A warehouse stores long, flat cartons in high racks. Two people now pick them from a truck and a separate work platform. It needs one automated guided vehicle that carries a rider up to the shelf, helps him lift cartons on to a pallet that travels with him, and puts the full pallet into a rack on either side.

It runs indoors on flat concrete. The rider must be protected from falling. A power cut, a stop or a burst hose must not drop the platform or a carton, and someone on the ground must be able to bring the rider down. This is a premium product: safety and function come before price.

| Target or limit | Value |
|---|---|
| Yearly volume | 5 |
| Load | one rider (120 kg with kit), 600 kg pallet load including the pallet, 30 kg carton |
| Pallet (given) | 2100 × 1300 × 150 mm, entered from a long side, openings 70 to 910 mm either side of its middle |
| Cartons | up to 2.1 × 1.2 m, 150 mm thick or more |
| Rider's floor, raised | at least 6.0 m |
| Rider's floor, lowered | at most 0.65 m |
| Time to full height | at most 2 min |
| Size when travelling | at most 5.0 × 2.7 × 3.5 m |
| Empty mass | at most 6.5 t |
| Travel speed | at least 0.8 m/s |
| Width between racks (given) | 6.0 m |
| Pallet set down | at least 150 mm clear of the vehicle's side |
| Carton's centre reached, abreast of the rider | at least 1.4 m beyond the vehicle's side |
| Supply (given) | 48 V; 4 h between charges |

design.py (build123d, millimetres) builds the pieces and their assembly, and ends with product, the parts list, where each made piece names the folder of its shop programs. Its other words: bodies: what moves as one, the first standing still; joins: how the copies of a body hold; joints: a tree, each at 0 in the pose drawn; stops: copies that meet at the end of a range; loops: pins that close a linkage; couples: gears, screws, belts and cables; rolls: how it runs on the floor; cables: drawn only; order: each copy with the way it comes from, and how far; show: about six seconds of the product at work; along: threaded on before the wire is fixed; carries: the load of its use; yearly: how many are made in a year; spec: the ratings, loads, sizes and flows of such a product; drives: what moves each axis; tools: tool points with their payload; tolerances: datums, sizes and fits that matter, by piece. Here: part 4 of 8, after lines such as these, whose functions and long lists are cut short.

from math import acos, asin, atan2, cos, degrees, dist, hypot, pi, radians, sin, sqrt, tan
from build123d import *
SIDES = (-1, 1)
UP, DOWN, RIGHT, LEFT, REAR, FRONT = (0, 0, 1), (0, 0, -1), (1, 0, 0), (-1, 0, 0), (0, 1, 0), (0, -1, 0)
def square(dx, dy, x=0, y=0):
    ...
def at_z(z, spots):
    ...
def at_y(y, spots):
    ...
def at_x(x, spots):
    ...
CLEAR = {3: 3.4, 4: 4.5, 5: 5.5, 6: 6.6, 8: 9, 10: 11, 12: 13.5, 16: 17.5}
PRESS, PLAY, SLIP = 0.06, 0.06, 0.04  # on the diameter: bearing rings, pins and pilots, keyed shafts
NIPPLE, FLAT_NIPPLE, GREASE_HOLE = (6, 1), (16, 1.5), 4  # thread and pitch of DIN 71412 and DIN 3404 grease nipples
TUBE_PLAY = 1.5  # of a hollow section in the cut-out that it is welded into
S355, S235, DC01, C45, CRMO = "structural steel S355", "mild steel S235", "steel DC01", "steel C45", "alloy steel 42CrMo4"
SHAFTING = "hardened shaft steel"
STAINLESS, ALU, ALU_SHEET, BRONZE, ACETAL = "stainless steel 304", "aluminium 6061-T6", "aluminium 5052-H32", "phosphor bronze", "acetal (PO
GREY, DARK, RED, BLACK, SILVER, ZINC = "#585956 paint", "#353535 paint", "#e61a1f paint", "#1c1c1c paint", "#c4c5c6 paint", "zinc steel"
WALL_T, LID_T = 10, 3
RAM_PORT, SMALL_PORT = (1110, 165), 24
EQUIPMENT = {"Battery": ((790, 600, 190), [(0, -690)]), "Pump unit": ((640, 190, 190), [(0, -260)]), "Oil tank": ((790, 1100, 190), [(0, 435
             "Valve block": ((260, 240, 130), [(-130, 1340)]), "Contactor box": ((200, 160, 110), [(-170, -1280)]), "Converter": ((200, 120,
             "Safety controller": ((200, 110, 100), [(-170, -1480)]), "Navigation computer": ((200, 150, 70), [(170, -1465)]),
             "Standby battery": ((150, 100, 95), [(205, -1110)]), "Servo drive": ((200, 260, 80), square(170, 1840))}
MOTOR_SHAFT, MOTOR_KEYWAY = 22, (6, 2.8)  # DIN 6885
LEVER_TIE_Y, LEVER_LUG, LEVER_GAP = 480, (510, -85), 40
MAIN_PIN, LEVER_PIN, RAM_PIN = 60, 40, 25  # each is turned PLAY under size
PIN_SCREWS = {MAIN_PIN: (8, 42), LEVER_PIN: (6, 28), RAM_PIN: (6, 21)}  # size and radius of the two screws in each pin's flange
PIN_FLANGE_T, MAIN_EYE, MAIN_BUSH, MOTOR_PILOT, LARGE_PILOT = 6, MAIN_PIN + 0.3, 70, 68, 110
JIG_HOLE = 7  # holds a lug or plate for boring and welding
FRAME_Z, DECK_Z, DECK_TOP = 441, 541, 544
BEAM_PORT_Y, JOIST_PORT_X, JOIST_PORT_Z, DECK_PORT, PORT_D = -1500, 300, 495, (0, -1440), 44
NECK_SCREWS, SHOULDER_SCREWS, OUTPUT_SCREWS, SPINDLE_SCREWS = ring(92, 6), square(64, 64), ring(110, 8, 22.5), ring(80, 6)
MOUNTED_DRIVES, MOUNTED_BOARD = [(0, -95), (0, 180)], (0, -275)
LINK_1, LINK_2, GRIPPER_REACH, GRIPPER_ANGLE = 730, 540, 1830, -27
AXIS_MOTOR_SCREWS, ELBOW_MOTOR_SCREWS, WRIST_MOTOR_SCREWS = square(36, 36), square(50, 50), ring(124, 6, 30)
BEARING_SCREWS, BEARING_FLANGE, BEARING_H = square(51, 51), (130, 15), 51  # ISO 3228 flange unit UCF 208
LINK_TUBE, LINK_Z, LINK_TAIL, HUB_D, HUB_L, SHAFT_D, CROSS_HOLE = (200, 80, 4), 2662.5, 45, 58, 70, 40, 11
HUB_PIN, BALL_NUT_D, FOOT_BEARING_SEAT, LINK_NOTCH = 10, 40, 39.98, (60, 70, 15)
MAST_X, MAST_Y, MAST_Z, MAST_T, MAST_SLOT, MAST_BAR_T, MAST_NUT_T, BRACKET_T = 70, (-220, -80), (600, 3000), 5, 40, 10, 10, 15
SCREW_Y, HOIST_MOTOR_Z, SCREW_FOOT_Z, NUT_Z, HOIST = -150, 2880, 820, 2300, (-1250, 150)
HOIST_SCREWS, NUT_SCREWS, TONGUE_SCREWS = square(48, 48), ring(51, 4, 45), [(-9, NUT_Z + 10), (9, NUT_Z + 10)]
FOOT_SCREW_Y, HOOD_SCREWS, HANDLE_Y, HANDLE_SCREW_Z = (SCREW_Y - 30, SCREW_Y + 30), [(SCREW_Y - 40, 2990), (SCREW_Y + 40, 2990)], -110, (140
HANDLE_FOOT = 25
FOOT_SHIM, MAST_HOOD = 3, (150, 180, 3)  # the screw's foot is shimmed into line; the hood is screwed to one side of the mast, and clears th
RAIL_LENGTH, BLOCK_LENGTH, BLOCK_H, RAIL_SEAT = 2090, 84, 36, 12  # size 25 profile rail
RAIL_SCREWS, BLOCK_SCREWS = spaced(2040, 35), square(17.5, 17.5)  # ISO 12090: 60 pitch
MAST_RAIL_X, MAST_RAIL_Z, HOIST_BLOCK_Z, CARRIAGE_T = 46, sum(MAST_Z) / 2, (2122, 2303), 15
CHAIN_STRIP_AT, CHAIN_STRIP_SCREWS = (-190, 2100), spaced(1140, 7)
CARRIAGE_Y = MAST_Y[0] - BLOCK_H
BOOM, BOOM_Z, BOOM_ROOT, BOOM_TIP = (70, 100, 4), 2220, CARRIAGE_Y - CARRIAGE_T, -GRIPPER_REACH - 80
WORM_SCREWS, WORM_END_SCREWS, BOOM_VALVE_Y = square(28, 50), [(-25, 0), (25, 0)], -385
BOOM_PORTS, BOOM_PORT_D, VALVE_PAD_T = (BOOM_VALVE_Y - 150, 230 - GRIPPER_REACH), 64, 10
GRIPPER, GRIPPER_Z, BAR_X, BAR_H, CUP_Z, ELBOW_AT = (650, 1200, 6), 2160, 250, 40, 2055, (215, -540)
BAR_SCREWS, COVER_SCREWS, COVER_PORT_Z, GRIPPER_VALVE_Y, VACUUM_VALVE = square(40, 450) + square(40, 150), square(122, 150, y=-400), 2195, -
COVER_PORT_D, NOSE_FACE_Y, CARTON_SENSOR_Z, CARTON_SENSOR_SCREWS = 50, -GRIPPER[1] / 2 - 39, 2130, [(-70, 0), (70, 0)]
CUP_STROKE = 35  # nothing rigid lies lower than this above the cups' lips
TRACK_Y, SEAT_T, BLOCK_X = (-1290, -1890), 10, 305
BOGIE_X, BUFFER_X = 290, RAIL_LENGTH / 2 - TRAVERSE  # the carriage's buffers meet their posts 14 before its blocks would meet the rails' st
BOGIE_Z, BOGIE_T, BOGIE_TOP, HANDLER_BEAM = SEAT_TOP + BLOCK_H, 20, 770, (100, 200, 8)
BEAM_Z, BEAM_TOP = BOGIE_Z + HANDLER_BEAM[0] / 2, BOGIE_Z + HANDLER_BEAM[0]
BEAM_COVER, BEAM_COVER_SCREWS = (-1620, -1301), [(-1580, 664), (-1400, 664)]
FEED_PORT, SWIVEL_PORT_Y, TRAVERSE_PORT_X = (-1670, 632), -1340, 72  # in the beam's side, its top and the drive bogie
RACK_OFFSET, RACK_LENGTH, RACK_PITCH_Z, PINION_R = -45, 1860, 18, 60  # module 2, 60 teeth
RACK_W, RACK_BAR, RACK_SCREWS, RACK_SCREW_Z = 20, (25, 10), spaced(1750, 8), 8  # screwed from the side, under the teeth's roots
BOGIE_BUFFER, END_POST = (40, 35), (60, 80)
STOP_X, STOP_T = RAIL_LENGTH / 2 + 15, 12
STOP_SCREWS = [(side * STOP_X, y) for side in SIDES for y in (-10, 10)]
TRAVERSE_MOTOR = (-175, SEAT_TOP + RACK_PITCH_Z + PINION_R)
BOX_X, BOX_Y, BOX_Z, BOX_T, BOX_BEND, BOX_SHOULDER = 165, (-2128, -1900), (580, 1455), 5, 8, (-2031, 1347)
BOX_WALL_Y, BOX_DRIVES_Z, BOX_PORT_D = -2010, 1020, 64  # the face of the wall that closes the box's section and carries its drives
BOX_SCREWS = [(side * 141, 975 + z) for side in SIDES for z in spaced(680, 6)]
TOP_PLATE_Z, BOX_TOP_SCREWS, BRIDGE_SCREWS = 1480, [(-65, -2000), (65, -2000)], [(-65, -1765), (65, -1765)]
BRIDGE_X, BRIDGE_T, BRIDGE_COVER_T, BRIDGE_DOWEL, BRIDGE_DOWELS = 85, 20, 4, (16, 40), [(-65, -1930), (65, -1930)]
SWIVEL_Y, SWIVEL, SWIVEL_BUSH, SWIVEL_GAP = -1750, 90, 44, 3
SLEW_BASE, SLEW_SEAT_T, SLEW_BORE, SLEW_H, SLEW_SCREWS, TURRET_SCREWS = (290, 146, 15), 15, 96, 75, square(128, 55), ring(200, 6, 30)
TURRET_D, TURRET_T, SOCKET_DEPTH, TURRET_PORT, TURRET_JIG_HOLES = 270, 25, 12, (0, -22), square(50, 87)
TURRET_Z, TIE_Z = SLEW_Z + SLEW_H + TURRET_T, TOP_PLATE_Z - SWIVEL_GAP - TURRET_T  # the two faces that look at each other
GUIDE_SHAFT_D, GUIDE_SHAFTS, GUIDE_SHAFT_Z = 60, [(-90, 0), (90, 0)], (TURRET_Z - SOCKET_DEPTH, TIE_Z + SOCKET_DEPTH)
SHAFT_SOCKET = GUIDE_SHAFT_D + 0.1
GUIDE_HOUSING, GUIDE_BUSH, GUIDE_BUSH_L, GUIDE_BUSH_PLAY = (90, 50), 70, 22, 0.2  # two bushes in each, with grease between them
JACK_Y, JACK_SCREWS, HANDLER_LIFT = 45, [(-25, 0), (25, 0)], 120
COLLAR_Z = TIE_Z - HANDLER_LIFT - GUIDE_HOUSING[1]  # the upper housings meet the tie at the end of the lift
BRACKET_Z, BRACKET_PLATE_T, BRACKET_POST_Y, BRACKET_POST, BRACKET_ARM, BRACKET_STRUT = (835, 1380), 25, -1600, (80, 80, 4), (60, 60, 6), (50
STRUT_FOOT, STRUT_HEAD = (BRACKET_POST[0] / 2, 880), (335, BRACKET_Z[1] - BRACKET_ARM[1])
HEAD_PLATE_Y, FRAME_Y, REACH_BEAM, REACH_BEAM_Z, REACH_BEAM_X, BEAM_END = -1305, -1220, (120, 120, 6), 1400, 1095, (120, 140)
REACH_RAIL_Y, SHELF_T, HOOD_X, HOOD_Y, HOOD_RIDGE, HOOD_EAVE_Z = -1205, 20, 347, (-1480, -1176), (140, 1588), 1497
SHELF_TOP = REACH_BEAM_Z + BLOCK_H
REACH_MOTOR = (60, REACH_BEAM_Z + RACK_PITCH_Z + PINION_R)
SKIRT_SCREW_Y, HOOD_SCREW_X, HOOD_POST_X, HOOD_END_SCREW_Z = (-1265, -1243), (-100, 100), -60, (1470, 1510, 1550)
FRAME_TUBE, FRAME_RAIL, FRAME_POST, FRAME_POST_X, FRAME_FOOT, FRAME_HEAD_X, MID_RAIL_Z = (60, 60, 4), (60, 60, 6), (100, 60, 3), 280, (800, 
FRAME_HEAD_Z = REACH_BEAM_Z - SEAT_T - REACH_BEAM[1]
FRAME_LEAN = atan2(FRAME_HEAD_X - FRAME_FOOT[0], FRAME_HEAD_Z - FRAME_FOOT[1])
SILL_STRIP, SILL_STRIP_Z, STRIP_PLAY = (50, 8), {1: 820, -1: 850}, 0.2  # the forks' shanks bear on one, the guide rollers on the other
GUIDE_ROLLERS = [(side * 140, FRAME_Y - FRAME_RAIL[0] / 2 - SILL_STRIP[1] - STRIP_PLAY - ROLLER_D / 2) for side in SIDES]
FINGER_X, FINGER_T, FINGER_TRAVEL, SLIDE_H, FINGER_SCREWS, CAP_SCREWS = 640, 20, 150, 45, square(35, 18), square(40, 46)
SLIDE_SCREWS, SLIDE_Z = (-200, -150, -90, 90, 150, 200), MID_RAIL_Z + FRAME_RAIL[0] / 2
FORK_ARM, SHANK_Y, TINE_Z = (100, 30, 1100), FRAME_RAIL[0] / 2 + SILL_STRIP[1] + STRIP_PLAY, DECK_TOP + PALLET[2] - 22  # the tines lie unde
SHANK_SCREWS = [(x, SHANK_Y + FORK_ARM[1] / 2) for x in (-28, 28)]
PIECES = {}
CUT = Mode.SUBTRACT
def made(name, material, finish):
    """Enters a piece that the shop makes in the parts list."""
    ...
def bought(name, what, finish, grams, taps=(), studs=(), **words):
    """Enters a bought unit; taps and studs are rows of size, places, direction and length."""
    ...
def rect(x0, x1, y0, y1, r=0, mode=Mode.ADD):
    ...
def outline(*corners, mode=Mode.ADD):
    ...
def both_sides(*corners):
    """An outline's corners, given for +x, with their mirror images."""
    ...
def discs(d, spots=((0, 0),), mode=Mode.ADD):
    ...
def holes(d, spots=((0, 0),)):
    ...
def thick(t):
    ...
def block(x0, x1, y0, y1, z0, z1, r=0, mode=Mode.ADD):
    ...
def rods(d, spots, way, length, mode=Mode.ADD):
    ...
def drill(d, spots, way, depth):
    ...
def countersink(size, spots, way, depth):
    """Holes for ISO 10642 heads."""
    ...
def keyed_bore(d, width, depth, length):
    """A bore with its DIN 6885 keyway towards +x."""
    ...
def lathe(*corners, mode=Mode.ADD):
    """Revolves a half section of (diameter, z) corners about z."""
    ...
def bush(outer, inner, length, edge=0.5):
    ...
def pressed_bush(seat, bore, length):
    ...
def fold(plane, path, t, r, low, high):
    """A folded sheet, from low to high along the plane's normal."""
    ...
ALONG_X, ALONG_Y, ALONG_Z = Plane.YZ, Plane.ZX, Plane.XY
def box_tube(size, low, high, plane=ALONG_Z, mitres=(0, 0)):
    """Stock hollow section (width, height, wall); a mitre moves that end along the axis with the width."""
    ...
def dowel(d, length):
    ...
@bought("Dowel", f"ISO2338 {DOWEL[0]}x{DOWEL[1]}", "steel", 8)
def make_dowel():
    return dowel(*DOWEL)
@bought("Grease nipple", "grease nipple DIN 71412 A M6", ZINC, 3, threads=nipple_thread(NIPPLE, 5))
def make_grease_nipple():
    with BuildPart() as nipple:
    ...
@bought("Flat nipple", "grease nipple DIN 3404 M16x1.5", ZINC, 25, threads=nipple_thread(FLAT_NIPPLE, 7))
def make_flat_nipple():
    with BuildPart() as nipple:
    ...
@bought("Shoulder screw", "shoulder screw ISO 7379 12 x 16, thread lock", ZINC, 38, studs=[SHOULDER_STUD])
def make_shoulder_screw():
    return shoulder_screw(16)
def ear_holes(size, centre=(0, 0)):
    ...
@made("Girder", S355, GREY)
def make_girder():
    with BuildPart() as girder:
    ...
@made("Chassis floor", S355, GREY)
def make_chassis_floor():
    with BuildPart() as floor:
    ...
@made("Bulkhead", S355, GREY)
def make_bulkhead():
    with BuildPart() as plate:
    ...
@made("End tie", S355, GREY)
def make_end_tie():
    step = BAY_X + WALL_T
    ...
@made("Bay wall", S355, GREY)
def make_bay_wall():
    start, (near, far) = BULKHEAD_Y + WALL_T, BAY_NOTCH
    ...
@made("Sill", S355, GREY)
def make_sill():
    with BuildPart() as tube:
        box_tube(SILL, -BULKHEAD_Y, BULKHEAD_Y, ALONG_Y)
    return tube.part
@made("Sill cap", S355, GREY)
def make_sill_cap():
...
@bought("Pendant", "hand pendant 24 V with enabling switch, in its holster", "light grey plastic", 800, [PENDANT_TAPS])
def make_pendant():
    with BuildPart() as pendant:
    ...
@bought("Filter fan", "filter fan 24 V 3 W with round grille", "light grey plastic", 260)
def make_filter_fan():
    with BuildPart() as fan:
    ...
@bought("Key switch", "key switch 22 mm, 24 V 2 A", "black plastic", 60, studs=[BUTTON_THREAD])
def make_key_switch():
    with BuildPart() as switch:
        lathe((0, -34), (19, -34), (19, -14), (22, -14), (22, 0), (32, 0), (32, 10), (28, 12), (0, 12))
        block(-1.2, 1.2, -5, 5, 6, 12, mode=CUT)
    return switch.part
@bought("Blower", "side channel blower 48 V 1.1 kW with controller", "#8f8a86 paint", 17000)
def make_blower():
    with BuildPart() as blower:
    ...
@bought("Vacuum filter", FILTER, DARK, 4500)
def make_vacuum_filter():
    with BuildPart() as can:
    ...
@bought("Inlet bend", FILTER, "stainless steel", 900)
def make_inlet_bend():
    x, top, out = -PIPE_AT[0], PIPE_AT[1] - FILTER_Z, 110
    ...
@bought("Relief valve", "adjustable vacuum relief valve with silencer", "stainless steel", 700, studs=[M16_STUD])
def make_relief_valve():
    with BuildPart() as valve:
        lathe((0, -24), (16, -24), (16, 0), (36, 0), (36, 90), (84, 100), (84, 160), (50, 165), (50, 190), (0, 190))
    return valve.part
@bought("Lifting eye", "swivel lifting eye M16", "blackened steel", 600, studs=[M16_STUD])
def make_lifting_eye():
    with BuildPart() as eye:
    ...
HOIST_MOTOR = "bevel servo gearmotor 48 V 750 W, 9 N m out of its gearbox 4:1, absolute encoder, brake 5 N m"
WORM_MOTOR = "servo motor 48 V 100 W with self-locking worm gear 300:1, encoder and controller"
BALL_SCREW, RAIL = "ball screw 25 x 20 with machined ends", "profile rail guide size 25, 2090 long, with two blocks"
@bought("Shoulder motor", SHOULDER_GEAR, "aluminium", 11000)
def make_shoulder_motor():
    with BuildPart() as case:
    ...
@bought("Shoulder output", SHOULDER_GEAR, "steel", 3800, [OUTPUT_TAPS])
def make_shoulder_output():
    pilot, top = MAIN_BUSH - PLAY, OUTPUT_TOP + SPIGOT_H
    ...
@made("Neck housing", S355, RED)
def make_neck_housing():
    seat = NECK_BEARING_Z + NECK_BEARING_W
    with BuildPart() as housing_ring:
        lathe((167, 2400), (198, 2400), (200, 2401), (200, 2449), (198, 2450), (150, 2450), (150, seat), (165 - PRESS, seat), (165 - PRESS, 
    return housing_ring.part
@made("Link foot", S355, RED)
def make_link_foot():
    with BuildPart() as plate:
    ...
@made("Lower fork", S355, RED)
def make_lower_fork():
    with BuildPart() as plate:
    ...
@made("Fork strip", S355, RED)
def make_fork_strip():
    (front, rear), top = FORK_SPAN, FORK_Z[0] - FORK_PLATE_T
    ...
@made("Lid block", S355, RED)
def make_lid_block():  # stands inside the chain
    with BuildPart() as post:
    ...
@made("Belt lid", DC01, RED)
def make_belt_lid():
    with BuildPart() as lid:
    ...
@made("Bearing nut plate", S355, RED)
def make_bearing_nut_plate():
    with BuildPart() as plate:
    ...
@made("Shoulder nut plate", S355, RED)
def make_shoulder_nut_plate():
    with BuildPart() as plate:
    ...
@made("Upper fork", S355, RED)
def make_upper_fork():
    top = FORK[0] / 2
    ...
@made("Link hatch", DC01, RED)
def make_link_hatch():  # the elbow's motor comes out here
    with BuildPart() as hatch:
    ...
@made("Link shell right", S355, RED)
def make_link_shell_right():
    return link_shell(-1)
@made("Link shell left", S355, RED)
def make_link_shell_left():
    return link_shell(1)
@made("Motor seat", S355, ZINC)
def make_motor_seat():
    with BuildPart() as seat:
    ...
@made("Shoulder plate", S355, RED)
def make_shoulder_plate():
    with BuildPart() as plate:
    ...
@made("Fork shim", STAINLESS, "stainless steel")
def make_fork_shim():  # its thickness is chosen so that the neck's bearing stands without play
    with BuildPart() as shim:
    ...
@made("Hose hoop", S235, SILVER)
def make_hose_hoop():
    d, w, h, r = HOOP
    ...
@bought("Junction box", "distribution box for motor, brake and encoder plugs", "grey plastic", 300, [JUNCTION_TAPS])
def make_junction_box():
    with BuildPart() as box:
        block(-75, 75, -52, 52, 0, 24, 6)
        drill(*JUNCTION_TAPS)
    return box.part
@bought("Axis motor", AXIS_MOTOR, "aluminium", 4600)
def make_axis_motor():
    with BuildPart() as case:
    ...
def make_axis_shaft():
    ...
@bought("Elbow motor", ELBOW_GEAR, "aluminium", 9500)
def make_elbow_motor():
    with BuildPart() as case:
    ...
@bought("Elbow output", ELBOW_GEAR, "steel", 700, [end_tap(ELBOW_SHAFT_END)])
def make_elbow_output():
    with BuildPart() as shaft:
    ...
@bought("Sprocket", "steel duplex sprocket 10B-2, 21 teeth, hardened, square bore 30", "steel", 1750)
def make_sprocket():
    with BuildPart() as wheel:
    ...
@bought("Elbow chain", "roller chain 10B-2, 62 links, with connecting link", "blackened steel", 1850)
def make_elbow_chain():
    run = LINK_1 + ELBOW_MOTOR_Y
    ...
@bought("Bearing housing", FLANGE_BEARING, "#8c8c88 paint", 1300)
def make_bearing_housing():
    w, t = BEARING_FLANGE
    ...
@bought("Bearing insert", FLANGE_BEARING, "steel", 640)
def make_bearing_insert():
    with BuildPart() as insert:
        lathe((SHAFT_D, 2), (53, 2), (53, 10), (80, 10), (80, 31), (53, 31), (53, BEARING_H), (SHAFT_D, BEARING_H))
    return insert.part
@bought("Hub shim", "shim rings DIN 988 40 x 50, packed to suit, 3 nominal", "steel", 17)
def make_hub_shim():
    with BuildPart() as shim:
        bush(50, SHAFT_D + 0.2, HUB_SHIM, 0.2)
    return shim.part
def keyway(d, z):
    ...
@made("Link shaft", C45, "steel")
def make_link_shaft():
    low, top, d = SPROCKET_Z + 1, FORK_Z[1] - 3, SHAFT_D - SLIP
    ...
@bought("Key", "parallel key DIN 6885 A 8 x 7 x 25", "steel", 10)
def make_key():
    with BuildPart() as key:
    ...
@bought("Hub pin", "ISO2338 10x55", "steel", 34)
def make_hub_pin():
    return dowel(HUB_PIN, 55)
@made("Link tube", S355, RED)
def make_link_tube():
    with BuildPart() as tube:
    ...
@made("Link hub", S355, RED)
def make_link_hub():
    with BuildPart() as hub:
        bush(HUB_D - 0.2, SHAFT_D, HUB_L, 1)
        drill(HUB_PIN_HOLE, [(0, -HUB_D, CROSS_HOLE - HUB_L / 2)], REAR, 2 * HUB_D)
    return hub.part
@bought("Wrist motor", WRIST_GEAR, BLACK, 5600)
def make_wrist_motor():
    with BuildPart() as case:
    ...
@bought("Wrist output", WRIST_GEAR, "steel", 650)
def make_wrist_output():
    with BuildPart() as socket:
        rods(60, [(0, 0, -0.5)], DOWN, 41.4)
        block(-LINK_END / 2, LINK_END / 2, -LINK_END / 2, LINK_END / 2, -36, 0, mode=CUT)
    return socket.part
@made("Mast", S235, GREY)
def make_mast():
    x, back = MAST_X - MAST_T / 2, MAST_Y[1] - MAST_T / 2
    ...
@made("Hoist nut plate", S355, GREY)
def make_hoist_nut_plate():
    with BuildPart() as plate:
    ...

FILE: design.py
@made("Handle nut plate", S355, GREY)
def make_handle_nut_plate():
    low, high = HANDLE_SCREW_Z
    with BuildPart() as plate:
        with BuildSketch():
            rect(-18, 18, low - 20, high + 20, 4)
            holes(8, [(0, z) for z in HANDLE_SCREW_Z])
        thick(MAST_NUT_T)
    return plate.part


@made("Mast bar", S355, GREY)
def make_mast_bar():
    half = (MAST_Z[1] - MAST_Z[0]) / 2
    with BuildPart() as bar:
        with BuildSketch():
            rect(-half, half, MAST_SLOT / 2, MAST_X - MAST_T)
            holes(6, [(x, MAST_RAIL_X) for x in RAIL_SCREWS])
            holes(6, [(x, MAST_RAIL_X + y) for x, y in STOP_SCREWS])  # at both ends, so that one bar serves either side
        thick(MAST_BAR_T)
    return bar.part


@made("Chain strip", S235, GREY)
def make_chain_strip():  # the hoist's energy chain runs on it
    with BuildPart() as strip:
        with BuildSketch():
            RectangleRounded(30, 1200, 4)
            holes(CLEAR[5], [(0, y) for y in CHAIN_STRIP_SCREWS])
        thick(3)
    return strip.part


@made("Mast bracket", S355, GREY)
def make_mast_bracket():
    with BuildPart() as bracket:
        with BuildSketch():
            rect(-MAST_X, MAST_X, MAST_Y[1], 75)
            fillet(vertices().group_by(Axis.Y)[-1], 18)
            holes(54)
            holes(12, BEARING_SCREWS)
            holes(8, WRIST_MOTOR_SCREWS)
        thick(BRACKET_T)
    return bracket.part


@made("Wrist stop", S355, GREY)
def make_wrist_stop():
    with BuildPart() as stop:
        with BuildSketch():
            rect(-MAST_X, MAST_X, MAST_Y[1], -LINK_TUBE[1] / 2)
            holes(2 * hypot(LINK_TAIL, LINK_TUBE[1] / 2) + 8)
        thick(20)
    return stop.part


@made("Mast hood", S235, GREY)
def make_mast_hood():
    with BuildPart() as hood:
        box_tube(MAST_HOOD, 2975, 3091)
        drill(CLEAR[6], [(-MAST_HOOD[0] / 2, y - SCREW_Y, z) for y, z in HOOD_SCREWS], RIGHT, MAST_HOOD[2])
    return hood.part


@made("Mast lid", S235, GREY)
def make_mast_lid():
    with BuildPart() as lid:
        with BuildSketch():
            RectangleRounded(MAST_HOOD[0] + 6, MAST_HOOD[1] + 6, 9)
        thick(4)
    return lid.part


@made("Handle", S235, RED)
def make_handle():
    with BuildPart() as handle:
        with BuildSketch():
            outline((MAST_X, 1340), (340, 1340), (340, 1375), (150, 1375), (MAST_X + HANDLE_FOOT, 1385), (MAST_X + HANDLE_FOOT, 1470), (MAST_X, 1470))
        thick(20)
        drill(CLEAR[8], [(MAST_X, z, 0) for z in HANDLE_SCREW_Z], RIGHT, HANDLE_FOOT)
        drill(8, [(320, 1375, 0)], FRONT, 20)
    return handle.part


GRIP_STUD = (8, [(0, 0, 0)], DOWN, 14)


@bought("Grip", "enabling grip with thumb joystick 24 V", "black rubber", 250, studs=[GRIP_STUD])
def make_grip():
    with BuildPart() as grip:
        with BuildLine() as way:
            FilletPolyline((0, 0, 0), (0, 0, 45), (-55, 0, 110), (-115, 0, 110), radius=35)
        with BuildSketch():
            Circle(17)
        sweep(path=way.line)
        rods(*GRIP_STUD)
    return grip.part


@bought("Hoist motor", HOIST_MOTOR, SILVER, 6800)
def make_hoist_motor():
    with BuildPart() as case:
        block(-58, 58, -58, 58, 0, 12, 8)
        lathe((0, -MAST_X - 45), (90, -MAST_X - 45), (90, 0), (100, 0), (100, 62), (0, 62))
        block(-40, 40, -40, 40, 62, 165, 10)
        rods(56, [(0, 0, 165)], UP, 25)
        drill(CLEAR[8], at_z(0, HOIST_SCREWS), UP, 12)
        drill(44.2, [(-50, 0, -MAST_X)], RIGHT, 100)
    return case.part


@bought("Hoist output", HOIST_MOTOR, "steel", 600)
def make_hoist_output():
    with BuildPart() as output:
        rods(44, [(0, 0, 0)], UP, 76)
        keyed_bore(20, 6, 2.8, 62)
        drill(CLEAR[8], [(0, 0, 0)], UP, 76)
    return output.part


SCREW_TOP = HOIST_MOTOR_Z + 24
SCREW_TAP = (8, [(0, 0, SCREW_TOP)], DOWN, 22)


@bought("Ball screw", BALL_SCREW, "steel", 7200, [SCREW_TAP])
def make_ball_screw():
    low, neck = SCREW_FOOT_Z - 6, HOIST_MOTOR_Z - 40
    with BuildPart() as screw:
        lathe((0, low), (16, low), (17.01, low + 0.5), (17.01, low + 12), (23, low + 12), (25, low + 14), (25, neck), (19.98, neck), (19.98, SCREW_TOP), (0, SCREW_TOP))
        block(0, 12.5, -3, 3, neck + 8, SCREW_TOP - 8)
        drill(*SCREW_TAP)
    return screw.part


@bought("Ball nut", BALL_SCREW, "steel", 550)
def make_ball_nut():
    with BuildPart() as nut:
        lathe((25.2, -12), (62, -12), (62, 0), (BALL_NUT_D - PLAY, 0), (BALL_NUT_D - PLAY, 58), (25.2, 58))
        drill(CLEAR[5], at_z(0, NUT_SCREWS), DOWN, 12)
    return nut.part


@made("Nut bracket", S355, ZINC)
def make_nut_bracket():
    tongue = CARRIAGE_Y - SCREW_Y
    with BuildPart() as bracket:
        with BuildSketch():
            rect(-40, 40, -45, 40, 12)
            rect(2 - MAST_SLOT / 2, MAST_SLOT / 2 - 2, tongue, 0)
            holes(BALL_NUT_D)
            holes(5, NUT_SCREWS)
        thick(20)
        drill(8, [(x, tongue, 0) for x, _ in TONGUE_SCREWS], REAR, 22)
    return bracket.part


@made("Screw foot", S355, ZINC)
def make_screw_foot():
    half = MAST_X - MAST_T - FOOT_SHIM
    with BuildPart() as foot:
        with BuildSketch():
            RectangleRounded(2 * half, 100, 5)
            holes(FOOT_BEARING_SEAT)
        thick(20)
        for side in SIDES:
            drill(6, [(side * half, y - SCREW_Y, 0) for y in FOOT_SCREW_Y], (-side, 0, 0), 16)
    return foot.part


@bought("Foot shim", "slotted shims 80 x 20, packed to suit, 3 nominal", "steel", 33)
def make_foot_shim():
    with BuildPart() as shim:
        with BuildSketch():
            Rectangle(80, 20)
            with Locations(*[(y - SCREW_Y, 10) for y in FOOT_SCREW_Y]):
                SlotCenterToCenter(20, 7, rotation=90, mode=CUT)
        thick(FOOT_SHIM)
    return shim.part


@bought("Foot bearing inner", "BEARING 6203", "steel", 22)
def make_foot_bearing_inner():
    with BuildPart() as race:
        lathe((17, 0), (24.4, 0), (24.4, 12), (17, 12))
    return race.part


@bought("Foot bearing outer", "BEARING 6203", "steel", 43)
def make_foot_bearing_outer():
    with BuildPart() as race:
        lathe((24.6, 0), (40, 0), (40, 12), (24.6, 12))
    return race.part


def rail_section(grow=0, mode=Mode.ADD):
    outline(*both_sides((11.5 + grow, 0), (11.5 + grow, 8 + grow), (8 + grow, 11 + grow), (8 + grow, 14 - grow), (11.5 + grow, 17 - grow), (11.5 + grow, 22 + grow)), mode=mode)


BLOCK_TAPS = (6, at_z(BLOCK_H, BLOCK_SCREWS), DOWN, 12)


@bought("Rail", RAIL, "steel", 6700)
def make_rail():
    with BuildPart() as rail:
        with BuildSketch(Plane.YZ):
            rail_section()
        thick(RAIL_LENGTH)
        drill(7, [(x, 0, 0) for x in RAIL_SCREWS], UP, RAIL_SEAT)
        drill(11, [(x, 0, RAIL_SEAT) for x in RAIL_SCREWS], UP, 12)
    return rail.part


@bought("Rail block", RAIL, "steel", 510, [BLOCK_TAPS])
def make_rail_block():
    with BuildPart() as runner:
        with BuildSketch(Plane.YZ):
            rect(-24, 24, 5.5, BLOCK_H, 2)
            rail_section(0.05, CUT)
        thick(BLOCK_LENGTH)
        drill(*BLOCK_TAPS)
    return runner.part


HOIST_BLOCK_SCREWS = [(sx * MAST_RAIL_X + u, z + v) for sx in SIDES for z in HOIST_BLOCK_Z for u, v in BLOCK_SCREWS]


@made("Hoist carriage", S355, RED)
def make_hoist_carriage():
    with BuildPart() as plate:
        with BuildSketch():
            rect(-80, 80, HOIST_BLOCK_Z[0] - BLOCK_LENGTH / 2, HOIST_BLOCK_Z[1] + BLOCK_LENGTH / 2, 10)
            holes(CLEAR[6], HOIST_BLOCK_SCREWS)
            holes(CLEAR[8], TONGUE_SCREWS)
        thick(CARRIAGE_T)
    return plate.part


@made("Boom", S355, RED)
def make_boom():
    top, side, wall = BOOM[0] / 2, BOOM[1] / 2, BOOM[2]
    with BuildPart() as boom:
        box_tube(BOOM, BOOM_TIP, BOOM_ROOT, ALONG_Y)
        drill(42, [(0, -GRIPPER_REACH, top)], DOWN, BOOM[0])
        drill(CLEAR[6], [(x, y - GRIPPER_REACH, top) for x, y in WORM_SCREWS], DOWN, wall)
        drill(BOOM_PORT_D, [(0, BOOM_PORTS[0], top)], DOWN, wall)
        drill(PORT_D, [(-side, BOOM_PORTS[1], 0)], RIGHT, wall)
    return boom.part


@made("Valve pad", S355, RED)
def make_valve_pad():
    with BuildPart() as pad:
        with BuildSketch():
            RectangleRounded(150, 70, 8)
            holes(8, ear_holes(VACUUM_VALVE))
        thick(VALVE_PAD_T)
    return pad.part


@made("Boom gusset", S355, RED)
def make_boom_gusset():
    with BuildPart() as gusset:
        with BuildSketch():
            outline((BOOM_ROOT, BOOM_Z - 125), (BOOM_ROOT - 20, BOOM_Z - 125), (BOOM_ROOT - 170, BOOM_Z - 25), (BOOM_ROOT - 170, BOOM_Z + 25), (BOOM_ROOT - 20, BOOM_Z + 110), (BOOM_ROOT, BOOM_Z + 110))
        thick(5)
    return gusset.part


@made("Boom cap", "PA12", RED)
def make_boom_cap():
    h, w, wall = BOOM
    with BuildPart() as cap:
        with BuildSketch():
            RectangleRounded(w, h, 2 * wall)
        extrude(amount=24)
        fillet(edges().group_by(Axis.Z)[-1], 2 * wall - 0.5)
        drill(CLEAR[6], at_z(0, WORM_END_SCREWS), UP, 24)
        drill(12, at_z(7, WORM_END_SCREWS), UP, 24)
    return cap.part


WORM_TOP = BOOM[0] / 2 - BOOM[2]
WORM_TAPS = [(6, at_z(WORM_TOP, WORM_SCREWS), DOWN, 12), (6, at_y(BOOM_TIP + GRIPPER_REACH, WORM_END_SCREWS), REAR, 12)]


@bought("Worm motor", WORM_MOTOR, "aluminium", 2600, WORM_TAPS)
def make_worm_motor():
    with BuildPart() as case:
        block(-40, 40, BOOM_TIP + GRIPPER_REACH, 65, 2 - WORM_TOP, WORM_TOP)
        rods(56, [(10, 65, 1)], REAR, 110)
        drill(50.2, [(0, 0, -WORM_TOP)], UP, BOOM[0])
        for taps in WORM_TAPS:
            drill(*taps)
    return case.part


@bought("Worm output", WORM_MOTOR, "steel", 450)
def make_worm_output():
    with BuildPart() as output:
        rods(50, [(0, 0, 0)], UP, 54)
        keyed_bore(30, 8, 3.3, 44)
        drill(CLEAR[10], [(0, 0, 0)], UP, 54)
    return output.part


SPINDLE_SEAT = BOOM_Z + 2 - WORM_TOP


@made("Spindle", C45, ZINC)
def make_spindle():
    top = SPINDLE_SEAT + 43
    with BuildPart() as spindle:
        lathe((0, GRIPPER_Z), (100, GRIPPER_Z), (100, GRIPPER_Z + 19), (98, GRIPPER_Z + 20), (38, GRIPPER_Z + 20), (38, SPINDLE_SEAT), (29.96, SPINDLE_SEAT), (29.96, top - 1), (28, top), (0, top))
        drill(10, [(0, 0, top)], DOWN, 24)
        drill(8, at_z(GRIPPER_Z, SPINDLE_SCREWS), UP, 20)
        keyway(30, SPINDLE_SEAT + 22)
    return spindle.part


@made("Gripper plate", ALU, "#8e9092 paint")
def make_gripper_plate():
    with BuildPart() as plate:
        with BuildSketch():
            RectangleRounded(*GRIPPER[:2], 15)
            holes(CLEAR[8], SPINDLE_SCREWS)
            holes(CLEAR[6] + 0.9, [(side * BAR_X + x, y) for side in SIDES for x, y in BAR_SCREWS])
            holes(24, [(side * ELBOW_AT[0], ELBOW_AT[1]) for side in SIDES])
            holes(CLEAR[8], COVER_SCREWS)
            holes(CLEAR[8], ear_holes(VACUUM_VALVE, (0, GRIPPER_VALVE_Y)))
        thick(GRIPPER[2])
    return plate.part


SUCTION_BAR = "vacuum area gripper 1200 x 120 with check valves and bellows cups"
BAR_TAPS = [(6, at_z(0, BAR_SCREWS), DOWN, 12), (22, [(side * (BAR_X - ELBOW_AT[0]), ELBOW_AT[1], 0) for side in SIDES], DOWN, 16)]


@bought("Suction bar", SUCTION_BAR, "aluminium", 4200, BAR_TAPS)
def make_suction_bar():
    with BuildPart() as bar:
        block(-60, 60, -GRIPPER[1] / 2, GRIPPER[1] / 2, -BAR_H, 0, 4)
        for taps in BAR_TAPS:
            drill(*taps)
    return bar.part


@bought("Suction cups", SUCTION_BAR, "#22d78f plastic", 900)
def make_suction_cups():
    h = GRIPPER_Z - GRIPPER[2] - BAR_H - CUP_Z
    with BuildPart() as cup:
        lathe((0, -3), (22, -3), (24, -18), (50, -27), (34, -36), (50, -44), (38, -50), (54, -h), (46, -h), (0, 8 - h))
    with BuildPart() as cups:
        block(-58, 58, 2 - GRIPPER[1] / 2, GRIPPER[1] / 2 - 2, -3, 0)
        with GridLocations(62, 64, 2, 18):
            add(cup.part)
    return cups.part


ELBOW_STUD = (22, [(0, 0, -GRIPPER[2])], DOWN, 14)


@bought("Hose elbow", "swivel hose elbow M22 for 19 mm hose", "#3a3c3e plastic", 150, studs=[ELBOW_STUD])
def make_hose_elbow():
    with BuildPart() as elbow:
        with BuildLine() as way:
            FilletPolyline((0, 0, 0), (0, 0, 95), (0, 70, 95), radius=35)
        with BuildSketch():
            Circle(24)
        sweep(path=way.line)
        rods(62, [(0, 0, 0)], UP, 45)
        rods(22, [(0, 0, 0)], DOWN, GRIPPER[2] + 14)
    return elbow.part


@bought("Vacuum valve", "vacuum valve G1 24 V 0.8 A, open without power, with non-return valve and vacuum switch", "black plastic", 700)
def make_vacuum_valve():
    with BuildPart() as valve:
        housing(VACUUM_VALVE)
    return valve.part


@made("Valve cover", ALU_SHEET, RED)
def make_valve_cover():
    foot, top = GRIPPER_Z + 1, 2229
    with BuildPart() as cover:
        fold(Plane.XZ, both_sides((136, foot), (104, foot), (104, top)), 2, 2, 200, GRIPPER[1] / 2 + 2)
        drill(CLEAR[8] + 1, at_z(GRIPPER_Z, COVER_SCREWS), UP, 2)
        drill(COVER_PORT_D, [(-106, GRIPPER_VALVE_Y, COVER_PORT_Z)], RIGHT, 212)
    return cover.part


@made("Valve cover nose", ALU_SHEET, RED)
def make_valve_cover_nose():
    y, low = -GRIPPER[1] / 2 - 3, CUP_Z + CUP_STROKE + 1
    with BuildPart() as nose:
        fold(Plane.YZ, [(y, 2230), (y, 2205), (NOSE_FACE_Y, 2175), (NOSE_FACE_Y, low), (y + 30, low)], 2, 2, -105, 105)
        drill(CLEAR[4], [(x, NOSE_FACE_Y - 1, CARTON_SENSOR_Z) for x, _ in CARTON_SENSOR_SCREWS], REAR, 2)
        drill(16, [(0, NOSE_FACE_Y + 18, low + 1)], DOWN, 2)  # the sensor looks down through it
    return nose.part


CARTON_SENSOR_TAPS = (4, at_z(0, CARTON_SENSOR_SCREWS), UP, 9)


@bought("Carton sensor", "laser distance sensor 24 V 1 W", "black plastic", 90, [CARTON_SENSOR_TAPS])
def make_carton_sensor():
    with BuildPart() as sensor:
        block(-80, 80, -20, 20, 0, 30, 3)
        drill(*CARTON_SENSOR_TAPS)
    return sensor.part


# ---------------------------------------------------------------- Load handler

def seat(rack):
    with BuildPart() as strip:
        with BuildSketch():
            rect(-STOP_X - 20, STOP_X + 20, RACK_OFFSET - RACK_W / 2 if rack else -35, 35)
            holes(6, [(x, 0) for x in RAIL_SCREWS] + STOP_SCREWS)
        thick(SEAT_T)
    return strip.part


@made("Rack seat", S355, DARK)
def make_rack_seat():
    return seat(True)


@made("Rail seat", S355, DARK)
def make_rail_seat():
    return seat(False)


@made("Rack bar", S355, DARK)
def make_rack_bar():
    with BuildPart() as bar:
        with BuildSketch():
            rect(-RACK_LENGTH / 2, RACK_LENGTH / 2, -SEAT_T, RACK_BAR[0] - SEAT_T)
            holes(CLEAR[6] + 0.9, [(x, RACK_SCREW_Z) for x in RACK_SCREWS])
        thick(RACK_BAR[1])
    return bar.part

PIECES["Reach seat"], PIECES["Reach rack bar"] = ({**PIECES[name], "finish": RED} for name in ("Rack seat", "Rack bar"))


@made("End post", S355, DARK)
def make_end_post():
    with BuildPart() as post:
        with BuildSketch():
            rect(-END_POST[0] / 2, END_POST[0] / 2, DECK_TOP, DECK_TOP + END_POST[1])
            fillet(vertices().group_by(Axis.Y)[-1], 12)
        thick(BOGIE_T)
    return post.part


@bought("Bogie buffer", "polyurethane buffer 40 x 35, 6 kN at 14 of travel, with M8 stud", "light grey plastic", 70, studs=[BUFFER_STUD])
def make_bogie_buffer():  # a pair takes 84 J: the laden handler at full speed, with its drive's peak behind it, brings 68
    return buffer(*BOGIE_BUFFER)


@made("Rail stop", S355, ZINC)
def make_rail_stop():
    with BuildPart() as stop:
        with BuildSketch():
            RectangleRounded(30, 44, 3)
            holes(CLEAR[6], [(0, y) for _, y in STOP_SCREWS[:2]])
        thick(STOP_T)
    return stop.part


RACK_SET = "rack and pinion set module 2, 1860 long, 60 teeth"
RACK_TAPS = (6, [(x, -RACK_W / 2, RACK_SCREW_Z) for x in RACK_SCREWS], REAR, RACK_W)


@bought("Rack", RACK_SET, "blackened steel", 5200, [RACK_TAPS])
def make_rack():
    with BuildPart() as rack:
        block(-RACK_LENGTH / 2, RACK_LENGTH / 2, -RACK_W / 2, RACK_W / 2, 0, RACK_PITCH_Z)
        drill(*RACK_TAPS)
    return rack.part


TRAVERSE_GEAR = "right-angle servo gearmotor 48 V 400 W, 110 N m out of its bevel planetary gearbox 100:1, absolute encoder, brake 2 N m"


@bought("Traverse motor", TRAVERSE_GEAR, "aluminium", 5400)
def make_traverse_motor():  # it lies along the bogie, behind the forks
    with BuildPart() as case:
        block(-45, 45, -45, 45, -10, 0, 6)
        lathe((0, -85), (76, -85), (76, 0), (MOTOR_PILOT - PLAY, 0), (MOTOR_PILOT - PLAY, 4), (0, 4))
        block(0, 215, -29, 29, -78, -18, 6)
        drill(CLEAR[6], at_z(0, AXIS_MOTOR_SCREWS), DOWN, 10)
        drill(25.2, [(0, 0, 4)], DOWN, 30)
    return case.part


@bought("Traverse shaft", TRAVERSE_GEAR, "steel", 300, [end_tap(61)])
def make_traverse_shaft():
    return make_axis_shaft()


@bought("Rack pinion", RACK_SET, "blackened steel", 1700)
def make_rack_pinion():
    with BuildPart() as pinion:
        d = 2 * PINION_R - 0.2
        lathe((0, 0), (44, 0), (44, 17), (d - 2, 17), (d, 18), (d, 36), (d - 2, 37), (0, 37))
        keyed_bore(MOTOR_SHAFT, *MOTOR_KEYWAY, 37)
    return pinion.part


def beam_notch(mode=Mode.ADD):
    """Straddles the handler's beam."""
    h, w, wall = HANDLER_BEAM
    rect(-(w + TUBE_PLAY) / 2, (w + TUBE_PLAY) / 2, BOGIE_Z - h, BEAM_TOP, 2 * wall, mode)


def bogie(driven):
    top, toe = BOGIE_Z + BOGIE_T, BOGIE_X - 33
    with BuildPart() as plate:
        with BuildSketch():
            outline(*both_sides((225, BOGIE_Z - 8), (225, top), (toe, top), (toe, 665), (135, BOGIE_TOP)))
            if driven:
                holes(MOTOR_PILOT, [TRAVERSE_MOTOR])
                holes(6, [(TRAVERSE_MOTOR[0] + x, TRAVERSE_MOTOR[1] + z) for x, z in AXIS_MOTOR_SCREWS])
                holes(SMALL_PORT, [(TRAVERSE_PORT_X, BEAM_Z)])
            else:
                beam_notch(CUT)
        thick(BOGIE_T)
    return plate.part


@made("Drive bogie", S355, RED)
def make_drive_bogie():
    return bogie(True)


@made("Idle bogie", S355, RED)
def make_idle_bogie():
    return bogie(False)


@made("Bogie foot", S355, RED)
def make_bogie_foot():
    end = BUFFER_X - BOGIE_X
    with BuildPart() as foot:
        with BuildSketch():
            rect(225 - BOGIE_X, end, -27, 27, 4)
            holes(CLEAR[6], BLOCK_SCREWS)
        thick(BOGIE_T)
        drill(8, [(end, 0, 0)], LEFT, 20)
    return foot.part


@made("Handler beam", S355, RED)
def make_handler_beam():  # it runs on through the idle bogie and the box's back to the box's wall, and so takes the box's moment as a couple
    h, w, wall = HANDLER_BEAM
    with BuildPart() as beam:
        box_tube(HANDLER_BEAM, BOX_WALL_Y + WALL_T, TRACK_Y[0] - BOGIE_T / 2, ALONG_Y)
        drill(PORT_D, [(w / 2, FEED_PORT[0], FEED_PORT[1] - BEAM_Z)], LEFT, wall)
        drill(PORT_D, [(0, y, h / 2) for y in (SWIVEL_Y, SWIVEL_PORT_Y)], DOWN, wall)
        drill(5, [(-w / 2, y, z - BEAM_Z) for y, z in BEAM_COVER_SCREWS], RIGHT, w)
    return beam.part


@made("Beam cover", DC01, RED)
def make_beam_cover():  # it lies over the swivel's motor
    x = HANDLER_BEAM[1] / 2 + 1
    with BuildPart() as cover:
        fold(Plane.XZ, both_sides((x, 656), (x, BOGIE_TOP - 1)), 2, 2, -BEAM_COVER[1], -BEAM_COVER[0])
        drill(CLEAR[6], at_x(-x - 1, BEAM_COVER_SCREWS), RIGHT, 2 * x + 2)
    return cover.part


@made("Slew seat", S355, RED)
def make_slew_seat():
    with BuildPart() as plate:
        with BuildSketch():
            RectangleRounded(*SLEW_BASE[:2], 15)
            holes(LARGE_PILOT)
            holes(12, SLEW_SCREWS)
            holes(JIG_HOLE, square(80, 45))
        thick(SLEW_SEAT_T)
    return plate.part


SLEW_DRIVE = ("sealed worm slew drive, 96 bore, self-locking, holds 8 kN m and 60 kN radial, with servo gearmotor 48 V 600 W, 1500:1 in all, "
              "900 N m, absolute encoder")
SLEW_TAPS, SLEW_PARTING = (12, at_z(SLEW_H, TURRET_SCREWS), DOWN, 26), SLEW_H - 28


@bought("Slew case", SLEW_DRIVE, RED, 16000)
def make_slew_case():
    w, l, t = SLEW_BASE
    with BuildPart() as case:
        block(-w / 2, w / 2, -l / 2, l / 2, 0, t, 15)
        lathe((0, -5), (LARGE_PILOT - 2, -5), (LARGE_PILOT - PLAY, -4), (LARGE_PILOT - PLAY, 0), (240, 0), (240, SLEW_PARTING - 0.5), (0, SLEW_PARTING - 0.5))
        rods(44, [(-85, 135, 23)], RIGHT, 170)  # the worm
        block(-40, 40, 125, 200, 1, 56, 6)
        block(-35, 35, 200, 380, -10, 60, 6)
        drill(SLEW_BORE, [(0, 0, -5)], UP, SLEW_H)
        drill(150.2, [(0, 0, t)], UP, SLEW_H)
        drill(CLEAR[12], at_z(0, SLEW_SCREWS), UP, t)
    return case.part


@bought("Slew output", SLEW_DRIVE, RED, 8000, [SLEW_TAPS])
def make_slew_output():
    with BuildPart() as output:
        lathe((SLEW_BORE, SLEW_BASE[2]), (150, SLEW_BASE[2]), (150, SLEW_PARTING), (234, SLEW_PARTING), (234, SLEW_H), (SLEW_BORE, SLEW_H))
        drill(*SLEW_TAPS)
    return output.part


def shaft_sockets():
    """In the upper face of a turret plate, each with a screw from below."""
    drill(SHAFT_SOCKET, at_z(TURRET_T / 2, GUIDE_SHAFTS), DOWN, SOCKET_DEPTH)
    countersink(12, at_z(-TURRET_T / 2, GUIDE_SHAFTS), UP, TURRET_T)


@made("Shaft foot", S355, RED)
def make_shaft_foot():
    with BuildPart() as foot:
        with BuildSketch():
            discs(TURRET_D)
            holes(PORT_D, [TURRET_PORT])
            holes(JIG_HOLE, TURRET_JIG_HOLES)
        thick(TURRET_T)
        shaft_sockets()
        countersink(12, at_z(TURRET_T / 2, TURRET_SCREWS), DOWN, TURRET_T)
        countersink(12, [(x, JACK_Y, -TURRET_T / 2) for x, _ in JACK_SCREWS], UP, TURRET_T)
    return foot.part


@made("Shaft tie", S355, RED)
def make_shaft_tie():
    size, radius = PIN_SCREWS[LEVER_PIN]
    with BuildPart() as tie:
        with BuildSketch():
            SlotOverall(TURRET_D - 10, 80)
            holes(LEVER_PIN)
            holes(size, [(0, side * radius) for side in SIDES])
        thick(TURRET_T)
        shaft_sockets()
    return tie.part


@made("Swivel pin", CRMO, ZINC)
def make_swivel_pin():
    return flange_pin(LEVER_PIN, TURRET_T + SWIVEL_GAP + BRIDGE_T - 1)


@bought("Swivel bush", "wrapped PTFE-lined plain bearing ISO 3547, 40 x 44 x 20, maintenance-free", "steel", 39)
def make_swivel_bush():
    with BuildPart() as sleeve:
        bush(SWIVEL_BUSH + 0.04, LEVER_PIN + 0.04, BRIDGE_T, 0.4)
    return sleeve.part


@made("Handler box", S355, RED)
def make_handler_box():
    x, front, back, (y, z) = BOX_X - BOX_T / 2, BOX_Y[0] + BOX_T / 2, BOX_Y[1] - BOX_T / 2, BOX_SHOULDER
    past_bend = BOX_Y[0] + BOX_T + BOX_BEND + 1
    with BuildPart() as box:
        fold(Plane.XY, [(-130, front), (-x, front), (-x, back), (x, back), (x, front), (130, front)], BOX_T, BOX_BEND, *BOX_Z)
        with BuildSketch(Plane.YZ):
            outline((BOX_Y[0], z - 17), (past_bend, z - 17), (past_bend, z), (y, BOX_Z[1]), (BOX_Y[0], BOX_Z[1]))
        extrude(amount=BOX_X, both=True, mode=CUT)
        with BuildSketch(Plane.XZ.offset(-BOX_Y[1])):
            beam_notch()
        extrude(amount=BOX_T, mode=CUT)
        drill(4, at_y(BOX_Y[0], BOX_SCREWS), REAR, BOX_T)
    return box.part


@made("Box wall", S355, RED)
def make_box_wall():  # with the box's back and sides it makes a closed post, which takes the turret's pull of 16 kN in any direction
    half = BOX_X - BOX_T
    with BuildPart() as wall:
        with BuildSketch():
            rect(-half, half, *BOX_Z)
            holes(BOX_PORT_D, [(0, BEAM_Z)])
            holes(8, [(x, BOX_DRIVES_Z + z) for spot in MOUNTED_DRIVES for x, z in ear_holes(EQUIPMENT["Servo drive"][0], spot)])
        thick(WALL_T)
    return wall.part


@made("Box top", S355, RED)
def make_box_top():
    with BuildPart() as top:
        with BuildSketch():
            rect(-BOX_X, BOX_X, BOX_SHOULDER[0] + 3, BOX_Y[1], 8)
            holes(12, BOX_TOP_SCREWS)
            holes(BRIDGE_DOWEL[0] - 0.02, BRIDGE_DOWELS)
        thick(TOP_PLATE_Z - BOX_Z[1])
    return top.part


@made("Box cover", DC01, RED)
def make_box_cover():
    y = BOX_Y[0] - 1
    with BuildPart() as cover:
        fold(Plane.YZ, [(y, BOX_Z[0]), (y, BOX_SHOULDER[1] - 10), (BOX_SHOULDER[0], BOX_Z[1] + 2)], 2, 2, -BOX_X, BOX_X)
        drill(CLEAR[5], at_y(BOX_Y[0], BOX_SCREWS), FRONT, 2)
    return cover.part


def bridge_outline():
    rect(-BRIDGE_X, BRIDGE_X, -2025, SWIVEL_Y + 38, 20)
    holes(CLEAR[12], BOX_TOP_SCREWS)


@made("Shaft bridge", S355, "#77797a paint")
def make_shaft_bridge():
    with BuildPart() as bridge:
        with BuildSketch():
            bridge_outline()
            holes(SWIVEL_BUSH, [(0, SWIVEL_Y)])
            holes(BRIDGE_DOWEL[0] + SLIP, BRIDGE_DOWELS)
            holes(12, BRIDGE_SCREWS)
        thick(BRIDGE_T)
    return bridge.part


@made("Bridge cover", S235, "#77797a paint")
def make_bridge_cover():
    with BuildPart() as cover:
        with BuildSketch():
            bridge_outline()
            holes(CLEAR[12], BRIDGE_SCREWS)
        thick(BRIDGE_COVER_T)
    return cover.part


@bought("Bridge dowel", f"ISO2338 {BRIDGE_DOWEL[0]}x{BRIDGE_DOWEL[1]}", "steel", 62)
def make_bridge_dowel():
    return dowel(*BRIDGE_DOWEL)


@made("Guide shaft", SHAFTING, "steel")
def make_guide_shaft():
    low, high = GUIDE_SHAFT_Z
    with BuildPart() as shaft:
        rods(GUIDE_SHAFT_D, [(0, 0, low)], UP, high - low)
        for z, way in ((low, UP), (high, DOWN)):
            drill(12, [(0, 0, z)], way, 40)
    return shaft.part


@made("Guide housing", S355, DARK)
def make_guide_housing():
    d, length = GUIDE_HOUSING
    with BuildPart() as boss:
        bush(d, GUIDE_BUSH, length, 1)
        drill(NIPPLE[0], [(0, 0, 0)], FRONT, d)
    return boss.part


@made("Guide bush", BRONZE, "bronze")
def make_guide_bush():
    with BuildPart() as sleeve:
        pressed_bush(GUIDE_BUSH, GUIDE_SHAFT_D + GUIDE_BUSH_PLAY, GUIDE_BUSH_L)
    return sleeve.part


JACK = "electric cylinder 48 V 750 W, 25 kN at 20 mm/s, 130 stroke, ball screw, encoder, brake"
JACK_TAP, JACK_BASE_TAPS = (12, [(0, 0, COLLAR_Z)], DOWN, 26), (12, at_z(TURRET_Z, JACK_SCREWS), UP, 26)


@bought("Jack body", JACK, "aluminium", 11500, [JACK_BASE_TAPS])
def make_jack_body():
    with BuildPart() as body:
        block(-40, 40, -40, 40, TURRET_Z, COLLAR_Z - 15, 8)
        drill(40.2, [(0, 0, COLLAR_Z)], DOWN, 225)
        drill(*JACK_BASE_TAPS)
    return body.part


@bought("Jack rod", JACK, "chrome", 1800, [JACK_TAP])
def make_jack_rod():
    with BuildPart() as rod:
        rods(40, [(0, 0, COLLAR_Z)], DOWN, 220)
        drill(*JACK_TAP)
    return rod.part


@bought("Guide roller", "yoke track roller 25 x 90 x 39", "steel", 1700)
def make_guide_roller():
    return make_lever_roller()


ROLLER_PIN_L = BRACKET_PLATE_T + LEVER_GAP


@made("Roller pin", CRMO, ZINC)
def make_roller_pin():
    return headed_pin(RAM_PIN, ROLLER_PIN_L)


def guide_plate(*corners):
    """A plate of the bracket, about the swivel's axis, with a seat for each housing in its back edge. Swivelled, it passes the box's corner."""
    outline(*both_sides(*corners))
    fillet(vertices().filter_by_position(Axis.Y, 20, 600), 15)
    holes(GUIDE_HOUSING[0] + 0.2, GUIDE_SHAFTS)


@made("Bracket foot", S355, DARK)
def make_bracket_foot():
    rollers = [(x, y - SWIVEL_Y) for x, y in GUIDE_ROLLERS]
    x, y = rollers[1]
    with BuildPart() as plate:
        with BuildSketch():
            guide_plate((44, JACK_Y + 45), (44, 15), (138, 15), (138, 190), (228, 280), (228, 330), (x + 35, y + 33), (x - 35, y + 33), (x - 35, 330), (40, 250))
            holes(RAM_PIN, rollers)
        thick(BRACKET_PLATE_T)
    return plate.part


@made("Bracket collar", S355, DARK)
def make_bracket_collar():  # the jack pushes it
    side, _, wall = BRACKET_POST
    with BuildPart() as plate:
        with BuildSketch():
            guide_plate((138, 15), (138, 70), (115, 190), (45, 250))
            with Locations((0, BRACKET_POST_Y - SWIVEL_Y - TUBE_PLAY / sqrt(2))):  # the post lies against the two faces that it pulls on
                RectangleRounded(side + TUBE_PLAY, side + TUBE_PLAY, 2 * wall, rotation=45, mode=CUT)
        thick(BRACKET_PLATE_T)
        countersink(12, [(0, JACK_Y, BRACKET_PLATE_T / 2)], DOWN, BRACKET_PLATE_T)
    return plate.part


@made("Bracket post", S355, DARK)
def make_bracket_post():
    with BuildPart() as post:
        box_tube(BRACKET_POST, *BRACKET_Z)
    return post.part


@made("Post cap", S355, DARK)
def make_post_cap():
    side, _, wall = BRACKET_POST
    with BuildPart() as cap:
        with BuildSketch():
            RectangleRounded(side - wall, side - wall, 1.5 * wall)
        thick(wall)
    return cap.part


@made("Bracket arm", S355, DARK)
def make_bracket_arm():
    with BuildPart() as arm:
        box_tube(BRACKET_ARM, BRACKET_POST[0] / 2, (HEAD_PLATE_Y - BRACKET_POST_Y) * sqrt(2), mitres=(0, 45))
    return arm.part


STRUT_RISE = atan2(STRUT_HEAD[1] - STRUT_FOOT[1], STRUT_HEAD[0] - STRUT_FOOT[0])


@made("Bracket strut", S355, DARK)
def make_bracket_strut():
    with BuildPart() as strut:
        box_tube(BRACKET_STRUT, 0, dist(STRUT_FOOT, STRUT_HEAD), mitres=(degrees(STRUT_RISE), degrees(STRUT_RISE) - 90))
    return strut.part


@made("Bracket gusset", S355, DARK)
def make_bracket_gusset():
    with BuildPart() as gusset:
        with BuildSketch():
            outline((42, BRACKET_Z[0]), (215, BRACKET_Z[0]), (215, 1090), (175, 1090), (42, 900))
            holes(30, [(115, 885), (183, 985)])
        thick(5)
    return gusset.part


def hood_line(drop):
    """The hood's section, lowered by so much."""
    return both_sides((HOOD_X + 5, HOOD_EAVE_Z - drop), (HOOD_RIDGE[0], HOOD_RIDGE[1] + 1 - drop))


@made("Head plate", S355, DARK)
def make_head_plate():
    with BuildPart() as plate:
        with BuildSketch():
            outline(*both_sides((380, 1305), (380, SHELF_TOP - 2), (HOOD_X - 2, SHELF_TOP - 2), (HOOD_X - 2, HOOD_EAVE_Z - 6), (HOOD_RIDGE[0] - 10, HOOD_RIDGE[1])))
            holes(MOTOR_PILOT + 0.5, [REACH_MOTOR])  # room to set the mesh
            holes(6, [(REACH_MOTOR[0] + x, REACH_MOTOR[1] + z) for x, z in AXIS_MOTOR_SCREWS])
        thick(BOGIE_T)
        drill(6, [(x, HOOD_RIDGE[1], 0) for x in HOOD_SCREW_X], FRONT, 15)
    return plate.part


@made("Head shelf", S355, DARK)
def make_head_shelf():
    with BuildPart() as shelf:
        with BuildSketch():
            rect(230, HOOD_X, HEAD_PLATE_Y + BOGIE_T, HOOD_Y[1])
            holes(CLEAR[6], [(BLOCK_X + x, REACH_RAIL_Y + y) for x, y in BLOCK_SCREWS])
        thick(SHELF_T)
        drill(6, [(HOOD_X, y, 0) for y in SKIRT_SCREW_Y], LEFT, 15)
    return shelf.part


@made("Hood skirt", DC01, DARK)
def make_hood_skirt():
    x, y, (motor_x, motor_z) = HOOD_X + 1.5, HOOD_Y[0] + 1.5, REACH_MOTOR
    with BuildPart() as skirt:
        fold(Plane.XY, [(-x, HOOD_Y[1]), (-x, y), (x, y), (x, HOOD_Y[1])], 3, 3, SHELF_TOP, HOOD_EAVE_Z - 2)
        with BuildSketch(Plane.XZ.offset(-HOOD_Y[0])):
            outline(*both_sides((HOOD_X - 8, HOOD_EAVE_Z - 2), (HOOD_RIDGE[0] - 4, HOOD_RIDGE[1] - 1)))
        extrude(amount=-3)
        with BuildSketch(Plane.XZ.offset(-HOOD_Y[0])):
            rect(motor_x - 60, motor_x + 60, SHELF_TOP - 30, motor_z + 55, 20)
        extrude(amount=-3, mode=CUT)
        drill(CLEAR[6] + 0.9, [(-x - 2, y, SHELF_TOP + SHELF_T / 2) for y in SKIRT_SCREW_Y], RIGHT, 2 * x + 4)
    return skirt.part


@made("Hood", DC01, RED)
def make_hood():
    with BuildPart() as hood:
        fold(Plane.XZ, hood_line(0), 2, 2, -HOOD_Y[1], -HOOD_Y[0])
        drill(CLEAR[6], [(x, HEAD_PLATE_Y + BOGIE_T / 2, HOOD_RIDGE[1]) for x in HOOD_SCREW_X], UP, 2)
    return hood.part


@made("Hood post", S355, DARK)
def make_hood_post():
    low, *_, high = HOOD_END_SCREW_Z
    with BuildPart() as post:
        with BuildSketch():
            rect(HEAD_PLATE_Y + BOGIE_T, HOOD_Y[1], low - 15, high + 15)
        thick(WALL_T)
        drill(5, [(HOOD_Y[1], z, 0) for z in HOOD_END_SCREW_Z], LEFT, 13)
    return post.part


@made("Hood end", DC01, DARK)
def make_hood_end():
    with BuildPart() as plate:
        with BuildSketch():
            outline(*both_sides((HOOD_X + 3, SHELF_TOP - 8), (HOOD_X + 3, HOOD_EAVE_Z), (HOOD_RIDGE[0], HOOD_RIDGE[1] + 1)))
            holes(CLEAR[5], [(HOOD_POST_X, z) for z in HOOD_END_SCREW_Z])
        thick(2)
    return plate.part


@made("Reach beam", S355, RED)
def make_reach_beam():
    with BuildPart() as beam:
        box_tube(REACH_BEAM, -REACH_BEAM_X, REACH_BEAM_X, ALONG_X)
    return beam.part


def beam_end(d, t):
    with BuildPart() as plate:
        with BuildSketch():
            RectangleRounded(*BEAM_END, 2 * REACH_BEAM[2])
            holes(d, CAP_SCREWS)
        thick(t)
    return plate.part


@made("Beam end plate", S355, RED)
def make_beam_end_plate():
    return beam_end(8, 10)


@made("Beam bumper", S235, "#77797a paint")
def make_beam_bumper():
    return beam_end(CLEAR[8], 5)


@made("Frame post", S355, RED)
def make_frame_post():
    with BuildPart() as post:
        box_tube(FRAME_POST, FRAME_FOOT[1], FRAME_HEAD_Z)
    return post.part


@made("Frame diagonal", S355, RED)
def make_frame_diagonal():
    with BuildPart() as tube:
        box_tube(FRAME_TUBE, 0, (FRAME_HEAD_Z - FRAME_FOOT[1]) / cos(FRAME_LEAN), mitres=(degrees(FRAME_LEAN),) * 2)
    return tube.part


SILL_HALF = FRAME_FOOT[0] + 55


@made("Frame sill", S355, RED)
def make_frame_sill():
    with BuildPart() as tube:
        box_tube(FRAME_RAIL, -SILL_HALF, SILL_HALF, ALONG_X)
    return tube.part


@made("Sill strip", S355, RED)
def make_sill_strip():
    with BuildPart() as strip:
        with BuildSketch():
            Rectangle(2 * SILL_HALF, SILL_STRIP[0])
        thick(SILL_STRIP[1])
    return strip.part


@made("Frame rail", S355, RED)
def make_frame_rail():
    half = FRAME_TUBE[0] / 2
    with BuildPart() as tube:
        box_tube(FRAME_RAIL, FRAME_POST_X + FRAME_POST[0] / 2, FRAME_FOOT[0] + (MID_RAIL_Z - FRAME_FOOT[1]) * tan(FRAME_LEAN) - half / cos(FRAME_LEAN), mitres=(0, degrees(FRAME_LEAN)))
        drill(8, [(half, 0, FINGER_X + x) for x in SLIDE_SCREWS], LEFT, FRAME_RAIL[2])
    return tube.part


FINGER_SLIDE = "linear servo actuator 48 V 100 W, 1 kN, 300 stroke, self-locking, on a steel roller guide for 20 kN and 600 N m, with encoder and controller"
SLIDE_TAPS = (8, at_z(SLIDE_H, FINGER_SCREWS), DOWN, 14)


@bought("Finger slide", FINGER_SLIDE, "#4a4038 paint", 4600)
def make_finger_slide():
    with BuildPart() as slide:
        block(-215, 215, -25, 25, 0, 28)
        block(-300, -215, -28, 28, 0, 48, 6)
        drill(CLEAR[8], [(x, 0, 0) for x in SLIDE_SCREWS], UP, 10)
        drill(15, [(x, 0, 10) for x in SLIDE_SCREWS], UP, 20)
    return slide.part


@bought("Finger carriage", FINGER_SLIDE, "steel", 1200, [SLIDE_TAPS])
def make_finger_carriage():
    with BuildPart() as carriage:
        block(-55, 55, -34, 34, 6, SLIDE_H, 3)
        block(-55, 55, -25.1, 25.1, 0, 28.1, mode=CUT)
        drill(*SLIDE_TAPS)
    return carriage.part


@made("Finger plate", S355, ZINC)
def make_finger_plate():
    with BuildPart() as plate:
        with BuildSketch():
            rect(-FORK_ARM[0] / 2, FORK_ARM[0] / 2, -34, SHANK_Y + FORK_ARM[1], 4)
            holes(CLEAR[8], FINGER_SCREWS)
            holes(CLEAR[12], SHANK_SCREWS)
        thick(FINGER_T)
    return plate.part


SHANK_TAPS = (12, at_z(SLIDE_H, SHANK_SCREWS), DOWN, 26)
